To: design team
Subject: kick-off, soft pneumatic tentacle actuator

The robotics lab is building a tethered robotic jellyfish that swims by closing its bell. It needs a soft tentacle, driven by air, that curls inward to push the water and opens again by itself. Each robot carries four. With spares we need about 20 a year. This should be a cheap product; hand work in our own shop is acceptable.

What it must do
- At rest, with the air vented, the tip points 95° to 130° round from the root's direction, so that the open bell keeps its shape.
- From there it curls at least another 115° in one plane, within 2 s, and reopens within 5 s. It repeats this every 8 s.
- At least half of that bend comes in the half nearer the root, so that the outer end sweeps like a paddle.
- With the tip held at the resting shape, it pushes with 0.3 N.

Room and mass
- At rest it fits in 90 x 140 mm, and 25 mm across the plane of the bend.
- Under air it swells to no more than 45 mm deep anywhere.
- It weighs no more than 65 g.

What it meets
- The robot grips the root in a channel 15 mm long, which will be cut to suit the tentacle's section.
- Air arrives through a 3/32 inch barb with a 3 mm crest.
- The supply is 83 kPa, at times 103 kPa. Each tentacle has one 12 V three-way valve, which vents when off. Small parts may be added to the air line and to the valve's driver. There is no position feedback.
- The bell's thin membrane lies over the tentacle's outer side and must not be caught or pinched.

It works under water at room temperature, and students handle it.

# The design

**What the bell asks of the tentacle**

The tentacle starts bent and has to bend as much again. Three load cases follow. The free curl sets how far the rubber stretches. The push with the tip held sets the chambers' area and their height over the belly. The third is a fault: the supply is at 83 to 103 kPa, and soft rubber that curls this far works at a small part of that.

**Cast in the resting curve**

A tentacle cast straight is easier to mould, but air would then have to hold it bent at rest, and the valve vents. So the resting curve is cast in. The belly runs through tangent arcs of R120, R28, R65 and R250, which turn the tip through 112°. At rest the tentacle takes about 78 x 123 mm on the floor.

**One smooth back over shared partitions**

A row of chambers lies near the back, and a layer that can't lengthen lies in the belly. Air stretches the back, and the body curls toward the belly. Chambers separated by open slots would bend at a lower pressure, but the slots would close on the bell's membrane each time the tentacle opens. I use a smooth back with edges of 5 mm radius, and let neighbouring chambers share their partitions.

There are 21 chambers, 2.5 mm long, at a pitch of 5.5 mm measured 12 mm below the belly's face. That leaves partitions of 3 mm at that depth, and about 2.2 mm at the chamber floor in the tight R28 stretch. They tie the section together against swelling. A 3 mm passage through every partition feeds the whole row from one inlet.

The chambers are 15 mm wide and 9 to 13 mm high, with side walls of 2.5 mm. The room would allow a body 25 mm wide instead of 20 mm. The plan area is about 2,985 mm², so 20 mm gives 60 ml, less 2 ml for the rounded edges and 8.5 ml of air. At 1.07 g/ml that is about 53 g. At 25 mm, with the chambers widened by the same 5 mm to hold 11 ml, the sum gives about 66 g, just over the limit.

**Putting the bend near the root**

With an even roof, nothing would favour the root half except its taller chambers. I grade the roof: 3 mm over the first chamber, 2 mm over chambers 4 to 10, and 4 mm from chamber 13 on. The thin stretch swells first, so that the first 50 mm of the belly should take 85° of a 130° curl.

That sets the rubber. In those 50 mm, 85° (1.48 rad) at about 18 mm above the inextensible layer is 27 mm of extra length, and the nine chambers there have only 22.5 mm of roof between them. The roof more than doubles its length. Platinum silicone of Shore 00-30 does that and springs back, which also opens the tentacle. I estimate 16 kPa at full curl. A Shore A 30 silicone is about ten times as stiff and would need some 160 kPa, more than the supply has.

**The layer that can't lengthen**

PET film is strong enough, but silicone doesn't bond to it, and it would peel out of the belly. I use a nonwoven of cellulose and polyester, 0.2 mm thick and 16 mm wide, soaked in silicone under vacuum so that it bonds over both faces. The air in the tallest chamber pulls on it with 15 x 13 mm x 0.0175 MPa = 3.4 N. Swelling may raise that to 5 N, which is 1.6 MPa in the strip. A flat strip is also far stiffer across its width than through its thickness, which keeps the curl in one plane.

It lies in a bed 17 mm wide and 1.2 mm deep in the belly, under a 1 mm skin of the same silicone with thickener, struck off along the bed's rims.

**Push at the tip**

With the tip held there are 17.5 kPa in the chambers. The weakest place is the waist, around chamber 12. Its area is about 136 mm², 9.5 mm above the strip, so the air gives 136 x 0.0175 x 9.5 = 23 N mm. The tip is 67 mm away, which makes 0.34 N. This ignores the swelling, which adds area, and the rubber's own stiffness, which takes some away. Near full curl most of the pressure goes into bending the rubber, and little push is left.

**No seam round the air**

Two halves glued together need simpler moulds, but the glue line would have to hold the air in walls that stretch. The body is cast in one piece instead. Silicone is injected round a wax core and cured cold, and the wax is melted out in hot water. At 20 a year the extra hand work is bearable, and two moulds suffice, one for the wax and one for the body.

The core needs a backbone, so a 2 mm wire runs through it from the inlet to the tip and is held at both ends. The tip is solid for its last 25 mm. The hole that the wire leaves there is plugged with 8 mm of silicone adhesive. Air at 17.5 kPa pushes on the plug with less than 0.1 N.

**Root and inlet**

The root is solid, apart from the inlet, for 17 mm, so the 15 mm channel grips no chamber. A step 3 mm deep and 6 mm long on the belly side is the end stop. The air line therefore carries no load.

The inlet is standard silicone hose, 4 x 2 mm and 14 mm long, set 12 mm deep. Its end sits in a 3 mm seat, which grips it and keeps adhesive out of the bore. Round it a 5 mm cup holds a ring of RTV silicone adhesive. The barb is glued into the hose and stays with the tentacle. No wire or sensor enters.

**Metering the air**

A regulator set to the working pressure looks like the simple answer. But by my estimate the pressure stays almost level from about 110° on, and the target lies beyond that. The amount of air has to set the curl. The host's line needs these four additions:
- An orifice of 0.4 mm passes about 29 ml/s of free air. A full curl takes an estimated 37 ml, so 37 / 29 = 1.3 s.
- A timer in the valve's driver ends each pulse after 1.5 s at most, then keeps the valve off for three times as long as it was on. With the longest pulse, a cycle then takes at least 1.5 + 4.5 = 6 s.
- A relief valve at 20 kPa guards the inlet if the passage is pinched shut. It can't limit the curl.
- A second 12 V three-way valve, which also vents when off, has to sit in series between the first and the orifice. It isn't in the program's list for that line yet. It would take the same signal through a timer of its own, set alike. If either valve then jammed open, the other would still vent the tentacle.

**Order of assembly and service**

1. Cast the body, melt out the wax, draw the wire, and wash the faces to be glued.
2. Roll the soaked strip into the bed and clip its ends, which stay bare for 2 mm.
3. Spread the skin, strike it off, and cure it at the resting curve.
4. Push in the hose on a rod that fills its bore.
5. Fill the cup and coat the root with adhesive; draw the rod once it has set.
6. Plug and coat the tip. The 1 mm end coats also keep water from the strip's bare ends.
7. Glue in the barb, test under water at low pressure, and record bend against pulse length.

A damaged tentacle is replaced whole.

**Check against the brief**

- Tip direction at rest, 95° to 130°: met, 112°.
- Room at rest, 90 x 140 x 25 mm: met, about 78 x 123 x 20 mm.
- Mass, 65 g: met, about 53 g by calculation.
- Root channel, 15 mm: met, 17 mm solid.
- Barb: met; the 2 mm bore stretches over the 3 mm crest.
- Membrane not pinched: met at rest, as the back has no slots; to be tested under air, when the roof bulges between the partitions.
- Curl of 115° within 2 s: estimated at 130° in 1.3 s, to be tested.
- Reopening within 5 s: estimated at 3.5 s, to be tested.
- A stroke every 8 s: the timer allows 6 s; to be tested with the reopening.
- Half the bend near the root: estimated at 85° of 130°, to be tested.
- Push of 0.3 N: 0.34 N by calculation, to be tested.
- Swollen depth, 45 mm: estimated at 30 mm free and 38 mm with the tip held, to be tested.
- Work under water, in students' hands: the seals are to be tested, and the risk of a burst is named below.
- Cheap product: not costed. Moulds and hand work will dominate.

With a single valve, a jam in the open position would burst the tentacle, since the relief valve can't stop the swelling. That is why the line needs two. The brief gives each tentacle one, so the lab must be asked for the second; until it agrees and the valve is in, this hazard stays open. One jammed valve doesn't show in use, so before each session a pulse is sent with the first valve unplugged, then with the second; the tentacle must stay at rest both times. All four additions belong to the host's line, and the model below shows the tentacle alone.

Weak spots that remain: two valves jammed open at once would still burst the tentacle. Here the lab has yet to say whether the check before each session is enough for its students, or whether the line must also hold a device that limits the amount of air. The curl runs in open loop, and a stiffer batch of rubber shifts it, so each tentacle needs its own record of bend against pulse. At 103 kPa the same pulse passes more air, so the longest pulse must be tested there too.

design.py (build123d, millimetres) builds the pieces and their assembly, and ends with product, the parts list, where each made piece names the folder of its shop programs. Its other words: bodies: what moves as one, the first standing still; joins: how the copies of a body hold; joints: a tree, each at 0 in the pose drawn; flexible: thin and springy; cables: drawn only; order: each copy with the way it comes from, and how far; show: about six seconds of the product at work; slings: cloth or cord fast to two bodies; part_of: the larger machine; in_place: wound, tied or threaded where it sits; yearly: how many are made in a year; spec: the ratings, loads, sizes and flows of such a product; drives: what moves each axis; tools: tool points with their payload.

FILE: design.py
"""Soft pneumatic tentacle of a robotic jellyfish, vented and lying on its side.

The pieces, all but the inlet tube, share one frame: the origin is the belly's corner at the root, X runs along the root and Z across the width.
A depth is measured from the belly's face toward the back, a run along the curve from the origin.
"""

import functools
import math

from build123d import *


# Resting curve, as tangent arcs from the root: (radius, angle)
BELLY_ARCS = [(120, 19), (28, 52), (65, 36), (250, 5)]
BACK_ARCS = [(130, 21), (62, 110), (15, 25), (6, -30)]
TIP_HEADING = sum(angle for _, angle in BELLY_ARCS)
LIE = 191  # turn of the root on the floor

# Body, cast in one with both its ends. The root is solid as far as the first chamber: the host's channel clamps its flat sides
# and back there, which sets the plane of the bend, and the step is its end stop. The air line carries no load.
WIDTH = 20
ROOT_DEPTH = 23
ROOT_LENGTH = 6
ROOT_STEP = 3
BELLY_DEPTH = 6  # solid, under the chambers
BACK_EDGE = 5  # radius of the back's two long edges
SOFT_EDGE = 1  # radius of the belly's edges

# Chambers
CHAMBERS = 21
CHAMBER_PITCH = 5.5
PITCH_DEPTH = 12  # the pitch holds at this depth
FIRST_CHAMBER = 13
CHAMBER_LENGTH = 2.5  # the rest of the pitch is the partition, which holds the section in against the air
ROOF_ROOT = 3  # over the first chamber
ROOF_BULGE = 2
ROOF_OUTER = 4  # keeps the outer chambers narrow, also when the tip is held back
BULGE_FIRST, BULGE_LAST = 4, 10  # the chambers under the thin roof, which take most of the swelling
ROOF_RAMP = 3  # chambers over which the roof thickens, on either side of the bulge
SIDE_WALL = 2.5
CHAMBER_CORNER = 3  # between roof and side walls
FLOOR_CORNER = 1  # between floor and side walls
CHAMBER_EDGE = 0.8
PASSAGE_D = 3  # through the middle of every partition

# The chambers are cast round a wax core that is melted out, so no seam bears the air. The core's wire runs from the inlet
# to the tip, and is held at both ends; the hole that it leaves in the tip is plugged with adhesive.
WIRE_D = 2
WIRE_ARCS = [(59, 45), (55, 75)]  # from the first chamber on
PLUG_LENGTH = 8

# Strain-limiting paper, soaked in silicone under vacuum, so that it bonds over both its faces. It lies in a bed
# in the belly's face, under a skin that is struck off along the bed's two rims. Its pull, 5 N at most, loads the bond with 0.02 MPa.
PAPER_THICKNESS = 0.2
PAPER_WIDTH = 16
SKIN_THICKNESS = 1
EDGE_COVER = 0.5  # skin beside the paper
BED_DEPTH = SKIN_THICKNESS + PAPER_THICKNESS
BED_WIDTH = PAPER_WIDTH + 2 * EDGE_COVER
PAPER_MIDDLE = SKIN_THICKNESS + PAPER_THICKNESS / 2

# The bed runs out at the step and at the tip, where clips hold the paper down while the skin cures.
# A coat of adhesive on each end then covers the bare paper against water.
BARE_END = 2
END_COAT = 1
COAT_EDGE = 0.8

# Inlet: standard silicone hose 4 x 2. The host's barb, 3/32 inch with a crest of 3, is glued into it and stays with the tentacle.
TUBE_D = 4
TUBE_BORE = 2
TUBE_SET_IN = 12
CUP_D = 5  # leaves a ring of adhesive round the tube
CUP_DEPTH = 7  # from the root's face
INLET_LEAD_IN = 2  # length of the cone under the cup
INLET_D = 3  # smaller than the tube: it grips the tube's end, and keeps the adhesive out of the bore
INLET_DEPTH = (ROOT_STEP + ROOT_DEPTH) / 2
BEAD_D = 16
BEAD_HEIGHT = 2

# Curl: the tip turns against the root about an upright line in the hollow of the bend
CURL = 130
BULGE_CURL = 85  # the share that lies between the root and the waist
CURL_RUN = 42
CURL_DEPTH = -15
CURL_SPEED = 90
PULSE = 1.5  # the longest time for which the valve is open
RELIEF_BAR = 0.2  # the most that reaches the inlet
RATED_TORQUE = 0.03  # root clamped and tip held, with 0.175 bar in the chambers: 0.55 N at the tip
PEAK_TORQUE = 0.04  # the same at the end of the longest pulse, when the bulge swells to 38 deep

FAR = 40  # a depth beyond the back
MIDDLE = WIDTH / 2


def way(heading):
    return Vector(1, 0, 0).rotate(Axis.Z, heading)


def arcs_from(start, arcs):
    """Tangent arcs, one after the other; the first sets out along X."""
    edges, heading = [], 0
    for radius, angle in arcs:
        centre = start + way(heading + 90) * math.copysign(radius, angle)
        halfway, end = (centre + (start - centre).rotate(Axis.Z, turn) for turn in (angle / 2, angle))
        edges.append(Edge.make_three_point_arc(start, halfway, end))
        start, heading = end, heading + angle
    return Wire(edges)


def layer_line(depth):
    """The line that runs at one depth from the step to the tip."""
    return arcs_from(Vector(0, -depth), [(radius + depth, angle) for radius, angle in BELLY_ARCS])


def back_line():
    return arcs_from(Vector(-ROOT_LENGTH, -ROOT_DEPTH), BACK_ARCS)


def station(run, depth=0):
    """The cross plane at a run along a layer line, straight on past its ends. Origin: mid-width on the belly's face; x: depth; z: toward the tip."""
    line = layer_line(depth)
    on_line = min(max(run, 0), line.length)
    ahead = line % (on_line / line.length)
    outward = ahead.rotate(Axis.Z, -90)
    origin = line @ (on_line / line.length) + ahead * (run - on_line) - outward * depth + Vector(0, 0, MIDDLE)
    return Plane(origin, x_dir=outward, z_dir=ahead)


MID_PLANE = Plane.XY.offset(MIDDLE)
STEP = station(0)
INLET = Plane(STEP.from_local_coords((INLET_DEPTH, 0, -ROOT_LENGTH)), x_dir=STEP.x_dir, z_dir=-STEP.z_dir)
TIP_EDGE = Edge.make_line(layer_line(0) @ 1, back_line() @ 1)
TIP_FACE = Plane(TIP_EDGE @ 0.5 + Vector(0, 0, MIDDLE), x_dir=TIP_EDGE % 0, z_dir=(TIP_EDGE % 0).rotate(Axis.Z, 90))
STEP_CUT, TIP_CUT = STEP.offset(END_COAT), TIP_FACE.offset(-END_COAT)  # where the belly ends, under the coats
CHAMBER_RUNS = [FIRST_CHAMBER + k * CHAMBER_PITCH for k in range(CHAMBERS)]


def layer(inner, outer):
    """Plan of what lies between two depths, from the step to the tip, and straight on past it."""
    sides = [layer_line(depth) for depth in (inner, outer)]
    ends = [side @ 1 + way(TIP_HEADING) * FAR for side in sides]
    with BuildSketch(mode=Mode.PRIVATE) as plan:
        with BuildLine():
            add(sides)
            Line(sides[0] @ 0, sides[1] @ 0)
            Polyline(sides[0] @ 1, *ends, sides[1] @ 1)
        make_face()
    return plan.sketch


def strip(inner, outer, width, short=0):
    """A band between two depths, in the middle of the width, as long as the belly or short of both its ends."""
    with BuildPart(mode=Mode.PRIVATE) as band:
        with BuildSketch(MID_PLANE):
            add(layer(inner, outer))
        extrude(amount=width / 2, both=True)
        split(bisect_by=STEP_CUT.offset(short), keep=Keep.TOP)
        split(bisect_by=TIP_CUT.offset(-short), keep=Keep.BOTTOM)
    return band.part


def edges_along(part, line):
    """The part's edges that follow a line of the plan, on either side face."""
    return [e for e in part.edges() if e.bounding_box().size.Z < 1e-3 and line.distance_to(Vector((e @ 0.5).X, (e @ 0.5).Y, 0)) < 1e-3]


@functools.cache
def outer_shape():
    """The whole tentacle as one solid, from which the body and the coats are cut."""
    belly, back = layer_line(0), back_line()
    with BuildPart(mode=Mode.PRIVATE) as body:
        with BuildSketch():
            with BuildLine():
                add([belly, back, TIP_EDGE])
                Polyline(belly @ 0, (0, -ROOT_STEP), (-ROOT_LENGTH, -ROOT_STEP), back @ 0)
            make_face()
        extrude(amount=WIDTH, dir=(0, 0, 1))
        fillet(edges_along(body, back), BACK_EDGE)
        fillet(edges_along(body, belly), SOFT_EDGE)
        for end in (INLET, TIP_FACE):
            fillet(body.faces().sort_by_distance(end.origin)[0].edges(), COAT_EDGE)
    return body.part


def root_coat_room():
    """What lies outside the casting at the root: before its face, under its block and in the step."""
    face, underside = END_COAT - ROOT_LENGTH, ROOT_STEP + END_COAT
    with BuildPart(mode=Mode.PRIVATE) as room:
        with BuildSketch(Plane(STEP.origin, x_dir=STEP.x_dir, z_dir=(0, 0, 1))):
            Polygon((-1, END_COAT), (-1, -FAR), (FAR, -FAR), (FAR, face), (underside, face), (underside, END_COAT), align=None)
        extrude(amount=WIDTH, both=True)
    return room.part


@functools.cache
def cast_shape():
    """The body's outside: the outer shape less the coat on each end and the paper's bed."""
    with BuildPart(mode=Mode.PRIVATE) as body:
        add(outer_shape())
        split(bisect_by=TIP_CUT, keep=Keep.BOTTOM)
        add([root_coat_room(), strip(-1, BED_DEPTH, BED_WIDTH)], mode=Mode.SUBTRACT)
    return body.part


def roof(number):
    """The roof over a chamber, counted from the root."""
    toward_root, toward_tip = (min(max(beyond / ROOF_RAMP, 0), 1) for beyond in (BULGE_FIRST - number, number - BULGE_LAST))
    return ROOF_BULGE + (ROOF_ROOT - ROOF_BULGE) * toward_root + (ROOF_OUTER - ROOF_BULGE) * toward_tip


def chamber(number, run):
    """One air chamber, square to the belly; its roof follows the back."""
    plane = station(run, PITCH_DEPTH)
    ray = Edge.make_line(*(plane.from_local_coords((depth, 0, 0)) - Vector(0, 0, MIDDLE) for depth in (0, FAR)))
    top = (ray.closest_points(back_line())[0] - ray @ 0).length - roof(number)
    with BuildPart(mode=Mode.PRIVATE) as room:
        with BuildSketch(plane) as section:
            with Locations((BELLY_DEPTH, 0)):
                Rectangle(top - BELLY_DEPTH, WIDTH - 2 * SIDE_WALL, align=(Align.MIN, Align.CENTER))
            fillet(section.vertices().group_by(Axis.X)[-1], CHAMBER_CORNER)
            fillet(section.vertices().group_by(Axis.X)[0], FLOOR_CORNER)
        extrude(amount=CHAMBER_LENGTH / 2, both=True)
        fillet([e for face in room.faces().filter_by(plane) for e in face.edges()], CHAMBER_EDGE)
    return room.part


def along_wire(d, past=0):
    """A round rod on the line of the core's wire, from the root's face to the tip's, or so far past both."""
    bend = arcs_from(INLET.origin + Vector(ROOT_LENGTH + FIRST_CHAMBER, 0), WIRE_ARCS)
    start = INLET.offset(past)
    with BuildPart(mode=Mode.PRIVATE) as rod:
        with BuildLine():
            Line(start.origin, bend @ 0)
            add(bend)
            Line(bend @ 1, bend @ 1 + (bend % 1) * FAR)
        with BuildSketch(start):
            Circle(d / 2)
        sweep()
        split(bisect_by=TIP_FACE.offset(past), keep=Keep.BOTTOM)
    return rod.part


@functools.cache
def air_rooms():
    """The row of chambers, and the passage that joins the first to the last."""
    with BuildPart(mode=Mode.PRIVATE) as rooms:
        add(along_wire(PASSAGE_D))
        split(bisect_by=station(CHAMBER_RUNS[0], PITCH_DEPTH), keep=Keep.TOP)
        split(bisect_by=station(CHAMBER_RUNS[-1], PITCH_DEPTH), keep=Keep.BOTTOM)
        add([chamber(number, run) for number, run in enumerate(CHAMBER_RUNS, 1)])
    return rooms.part


@functools.cache
def inlet_seat():
    """The cup for the adhesive, the cone, and the tube's seat as far as its shoulder."""
    cup, seat = CUP_D / 2, INLET_D / 2
    with BuildPart(mode=Mode.PRIVATE) as hole:
        with BuildSketch(Plane(INLET.origin, x_dir=STEP.z_dir, z_dir=(0, 0, 1))):
            Polygon((END_COAT, 0), (TUBE_SET_IN, 0), (TUBE_SET_IN, seat), (CUP_DEPTH + INLET_LEAD_IN, seat), (CUP_DEPTH, cup), (END_COAT, cup), align=None)
        revolve(axis=Axis(INLET.origin, INLET.z_dir))
    return hole.part


def make_body():
    """Root block, chambers with shared partitions under one smooth roof, and tip, all in one."""
    with BuildPart() as body:
        add(cast_shape())
        add([along_wire(WIRE_D), air_rooms(), inlet_seat()], mode=Mode.SUBTRACT)
    return body.part


@functools.cache
def make_limiting_paper():
    """The strip that can't stretch."""
    with BuildPart() as paper:
        add(strip(SKIN_THICKNESS, BED_DEPTH, PAPER_WIDTH))
    return paper.part


def make_belly_skin():
    """The thin pour that fills the bed, over the paper and its long edges."""
    with BuildPart() as skin:
        add(strip(0, BED_DEPTH, BED_WIDTH, BARE_END))
        add(make_limiting_paper(), mode=Mode.SUBTRACT)
    return skin.part


def bed_end(cut, keep):
    """The room over the paper, beyond one end of the skin."""
    with BuildPart(mode=Mode.PRIVATE) as room:
        add(strip(0, BED_DEPTH, BED_WIDTH))
        add(make_limiting_paper(), mode=Mode.SUBTRACT)
        split(bisect_by=cut, keep=keep)
    return room.part


def make_root_sealant():
    """The coat on the root's face and in the step. It fills the cup, and stands round the tube's end as a low mound."""
    cone_meets_tube = CUP_DEPTH + INLET_LEAD_IN * (CUP_D - TUBE_D) / (CUP_D - INLET_D)
    with BuildPart() as coat:
        add(outer_shape())
        add(root_coat_room(), mode=Mode.INTERSECT)
        add(bed_end(STEP_CUT.offset(BARE_END), Keep.BOTTOM))
        with BuildSketch(INLET):
            Circle(CUP_D / 2)
        extrude(amount=-END_COAT, mode=Mode.SUBTRACT)
        with BuildSketch(Plane(INLET.origin, x_dir=INLET.x_dir, z_dir=-INLET.y_dir)):
            with BuildLine():
                Polyline((TUBE_D / 2, BEAD_HEIGHT), (TUBE_D / 2, -cone_meets_tube), (CUP_D / 2, -CUP_DEPTH), (CUP_D / 2, 0), (BEAD_D / 2, 0))
                TangentArc((TUBE_D / 2, BEAD_HEIGHT), (BEAD_D / 2, 0), tangent=(1, 0))
            make_face()
        revolve(axis=Axis(INLET.origin, INLET.z_dir))
    return coat.part


def make_tip_sealant():
    """The plug in the wire's hole, and the coat on the tip's face."""
    with BuildPart() as coat:
        add(along_wire(WIRE_D))
        split(bisect_by=TIP_CUT.offset(-PLUG_LENGTH), keep=Keep.TOP)
        add(split(outer_shape(), bisect_by=TIP_CUT, keep=Keep.TOP, mode=Mode.PRIVATE))
        add(bed_end(TIP_CUT.offset(-BARE_END), Keep.TOP))
    return coat.part


def make_inlet_tube():
    """Along z, with the root's face at z = 0."""
    with BuildPart() as tube:
        with BuildSketch(Plane.XY.offset(-TUBE_SET_IN)):
            Circle(TUBE_D / 2)
            Circle(TUBE_BORE / 2, mode=Mode.SUBTRACT)
        extrude(amount=TUBE_SET_IN + BEAD_HEIGHT)
    return tube.part


ON_FLOOR = Location((0, 0, 0), (0, 0, LIE))

if __name__ == "__main__":
    assembly = Compound(children=[
        ON_FLOOR * make_body(),  # Body-1
        ON_FLOOR * make_limiting_paper(),  # Limiting paper-1
        ON_FLOOR * make_belly_skin(),  # Belly skin-1
        ON_FLOOR * make_root_sealant(),  # Root sealant-1
        ON_FLOOR * make_tip_sealant(),  # Tip sealant-1
        ON_FLOOR * INLET.location * make_inlet_tube(),  # Inlet tube-1
    ])


def placed(vector):
    """A point or direction of the pieces' frame, as it lies on the floor."""
    return [round(v, 3) for v in Vector(vector).rotate(Axis.Z, LIE)]


def pulse(share, seconds):
    """One pressure sets the whole bend."""
    return {"move": {"bulge": BULGE_CURL * share, "curl": CURL * share}, "seconds": seconds}


SILICONE = {"material": "silicone", "finish": "#dde4dc translucent milky silicone"}  # platinum-cured, Shore 00-30
ADHESIVE = {"bought": "RTV silicone adhesive", **SILICONE}
BEND = {"type": "hinge", "on": "root", "at": placed(station(CURL_RUN).from_local_coords((CURL_DEPTH, 0, 0))), "axis": [0, 0, 1], "flexes": "Body-1"}
RATING = {"rated": RATED_TORQUE, "peak": PEAK_TORQUE}
STRAP = ["Limiting paper-1", "Belly skin-1"]

product = {
    "name": "Soft pneumatic tentacle actuator",
    "yearly": 20,
    "part_of": "robotic jellyfish",
    "pieces": {
        "Body": {"folder": "body", **SILICONE, "flexible": True},  # soft rubber that stretches, not a springy strip
        "Limiting paper": {"folder": "limiting_paper", "material": "fabric", "finish": "white paper"},  # a nonwoven of cellulose and polyester
        "Belly skin": {"bought": "two-part platinum silicone Shore 00-30 with thickener, spread wet", **SILICONE, "grams": 2.5},
        "Root sealant": {**ADHESIVE, "grams": 0.9},
        "Tip sealant": {**ADHESIVE, "grams": 0.25},
        "Inlet tube": {"bought": f"silicone hose {TUBE_D} x {TUBE_BORE}, {TUBE_SET_IN + BEAD_HEIGHT} long", **SILICONE, "grams": 0.15},
    },
    # The root stands still, as in the host. All between its face and the tip's bends
    "bodies": {"root": ["Root sealant-1", "Inlet tube-1"], "middle": ["Body-1", *STRAP], "tip": ["Tip sealant-1"]},
    "joins": [
        ["Belly skin-1", "Body-1", "glue"],  # it shuts the paper in, and cures onto the bed's floor beside it and through it
        *[[coat, under, "glue"] for coat in ("Root sealant-1", "Tip sealant-1") for under in ("Body-1", *STRAP)],
        ["Inlet tube-1", "Body-1", "glue"],
        ["Root sealant-1", "Inlet tube-1", "glue"],
    ],
    "joints": [
        {"name": "bulge", "moves": "middle", "range": [0, BULGE_CURL], **BEND},
        {"name": "curl", "moves": "tip", "range": [0, CURL], **BEND},
    ],
    # The soaked paper and its skin cure into one strap of rubbered cloth, which bends but can't lengthen
    "slings": [[copy, "root", "tip"] for copy in STRAP],
    # There is one drive, the row of chambers on one valve, listed once for each turn; the torques don't add. It only closes
    # the tentacle; the rubber's own spring opens it
    "drives": [
        {"joint": "bulge", "by": ["Root sealant-1", "Body-1"], "speed": round(CURL_SPEED * BULGE_CURL / CURL), **RATING},
        {"joint": "curl", "by": ["Body-1", "Tip sealant-1"], "with": "bulge", "speed": CURL_SPEED, **RATING},
    ],
    "tools": [{"on": "Tip sealant-1", "at": placed(TIP_FACE.origin), "payload_kg": 0.03}],  # it carries nothing: this is an estimate of its push, 0.3 N
    # Air line, which the host must have for each tentacle, in this order:
    # - supply at 0.83 bar, 1.03 at most, and the 12 V three-way valve, which vents when off. Near full curl the chambers swell on
    #   with no rise in pressure, so the air is metered: a timer in the valve's driver, which the controller can't override,
    #   ends each pulse after 1.5 s at most, and then keeps the valve off for three times as long as it was on;
    # - an orifice of 0.4, which passes 29 ml/s of free air: the 37 ml of a full curl (0.16 bar) go in in 1.3 s, and out in 3.5 s;
    # - a relief valve for 40 ml/s at 0.2 bar, which guards the inlet if the passage is pinched shut. It doesn't limit the curl;
    # - the barb in the inlet tube. The supply must never reach it directly.
    # The tentacle holds no lead, board or sensor.
    "cables": [],
    "order": [
        {"put": ["Body-1"]},
        {"put": ["Limiting paper-1"], "from": placed(way(90 + TIP_HEADING / 2)), "travel": 60},
        {"put": ["Belly skin-1"], "in_place": "poured"},
        {"put": ["Inlet tube-1"], "from": placed(INLET.z_dir), "travel": 20},  # on a rod that fills its bore, and is drawn once the adhesive has set
        {"put": ["Root sealant-1"], "in_place": "poured"},
        {"put": ["Tip sealant-1"], "in_place": "poured"},
    ],
    "show": [pulse(1, PULSE), pulse(0, 3.5), pulse(0, 1)],
    "spec": {
        "grams": 50,
        "flows": [{"of": "air", "bar": RELIEF_BAR, "bore": TUBE_BORE,
                   "in": placed(INLET.from_local_coords((0, 0, BEAD_HEIGHT / 2))),
                   "out": placed(station(CHAMBER_RUNS[-1], PITCH_DEPTH).from_local_coords((PITCH_DEPTH, 0, 0)))}],
    },
}
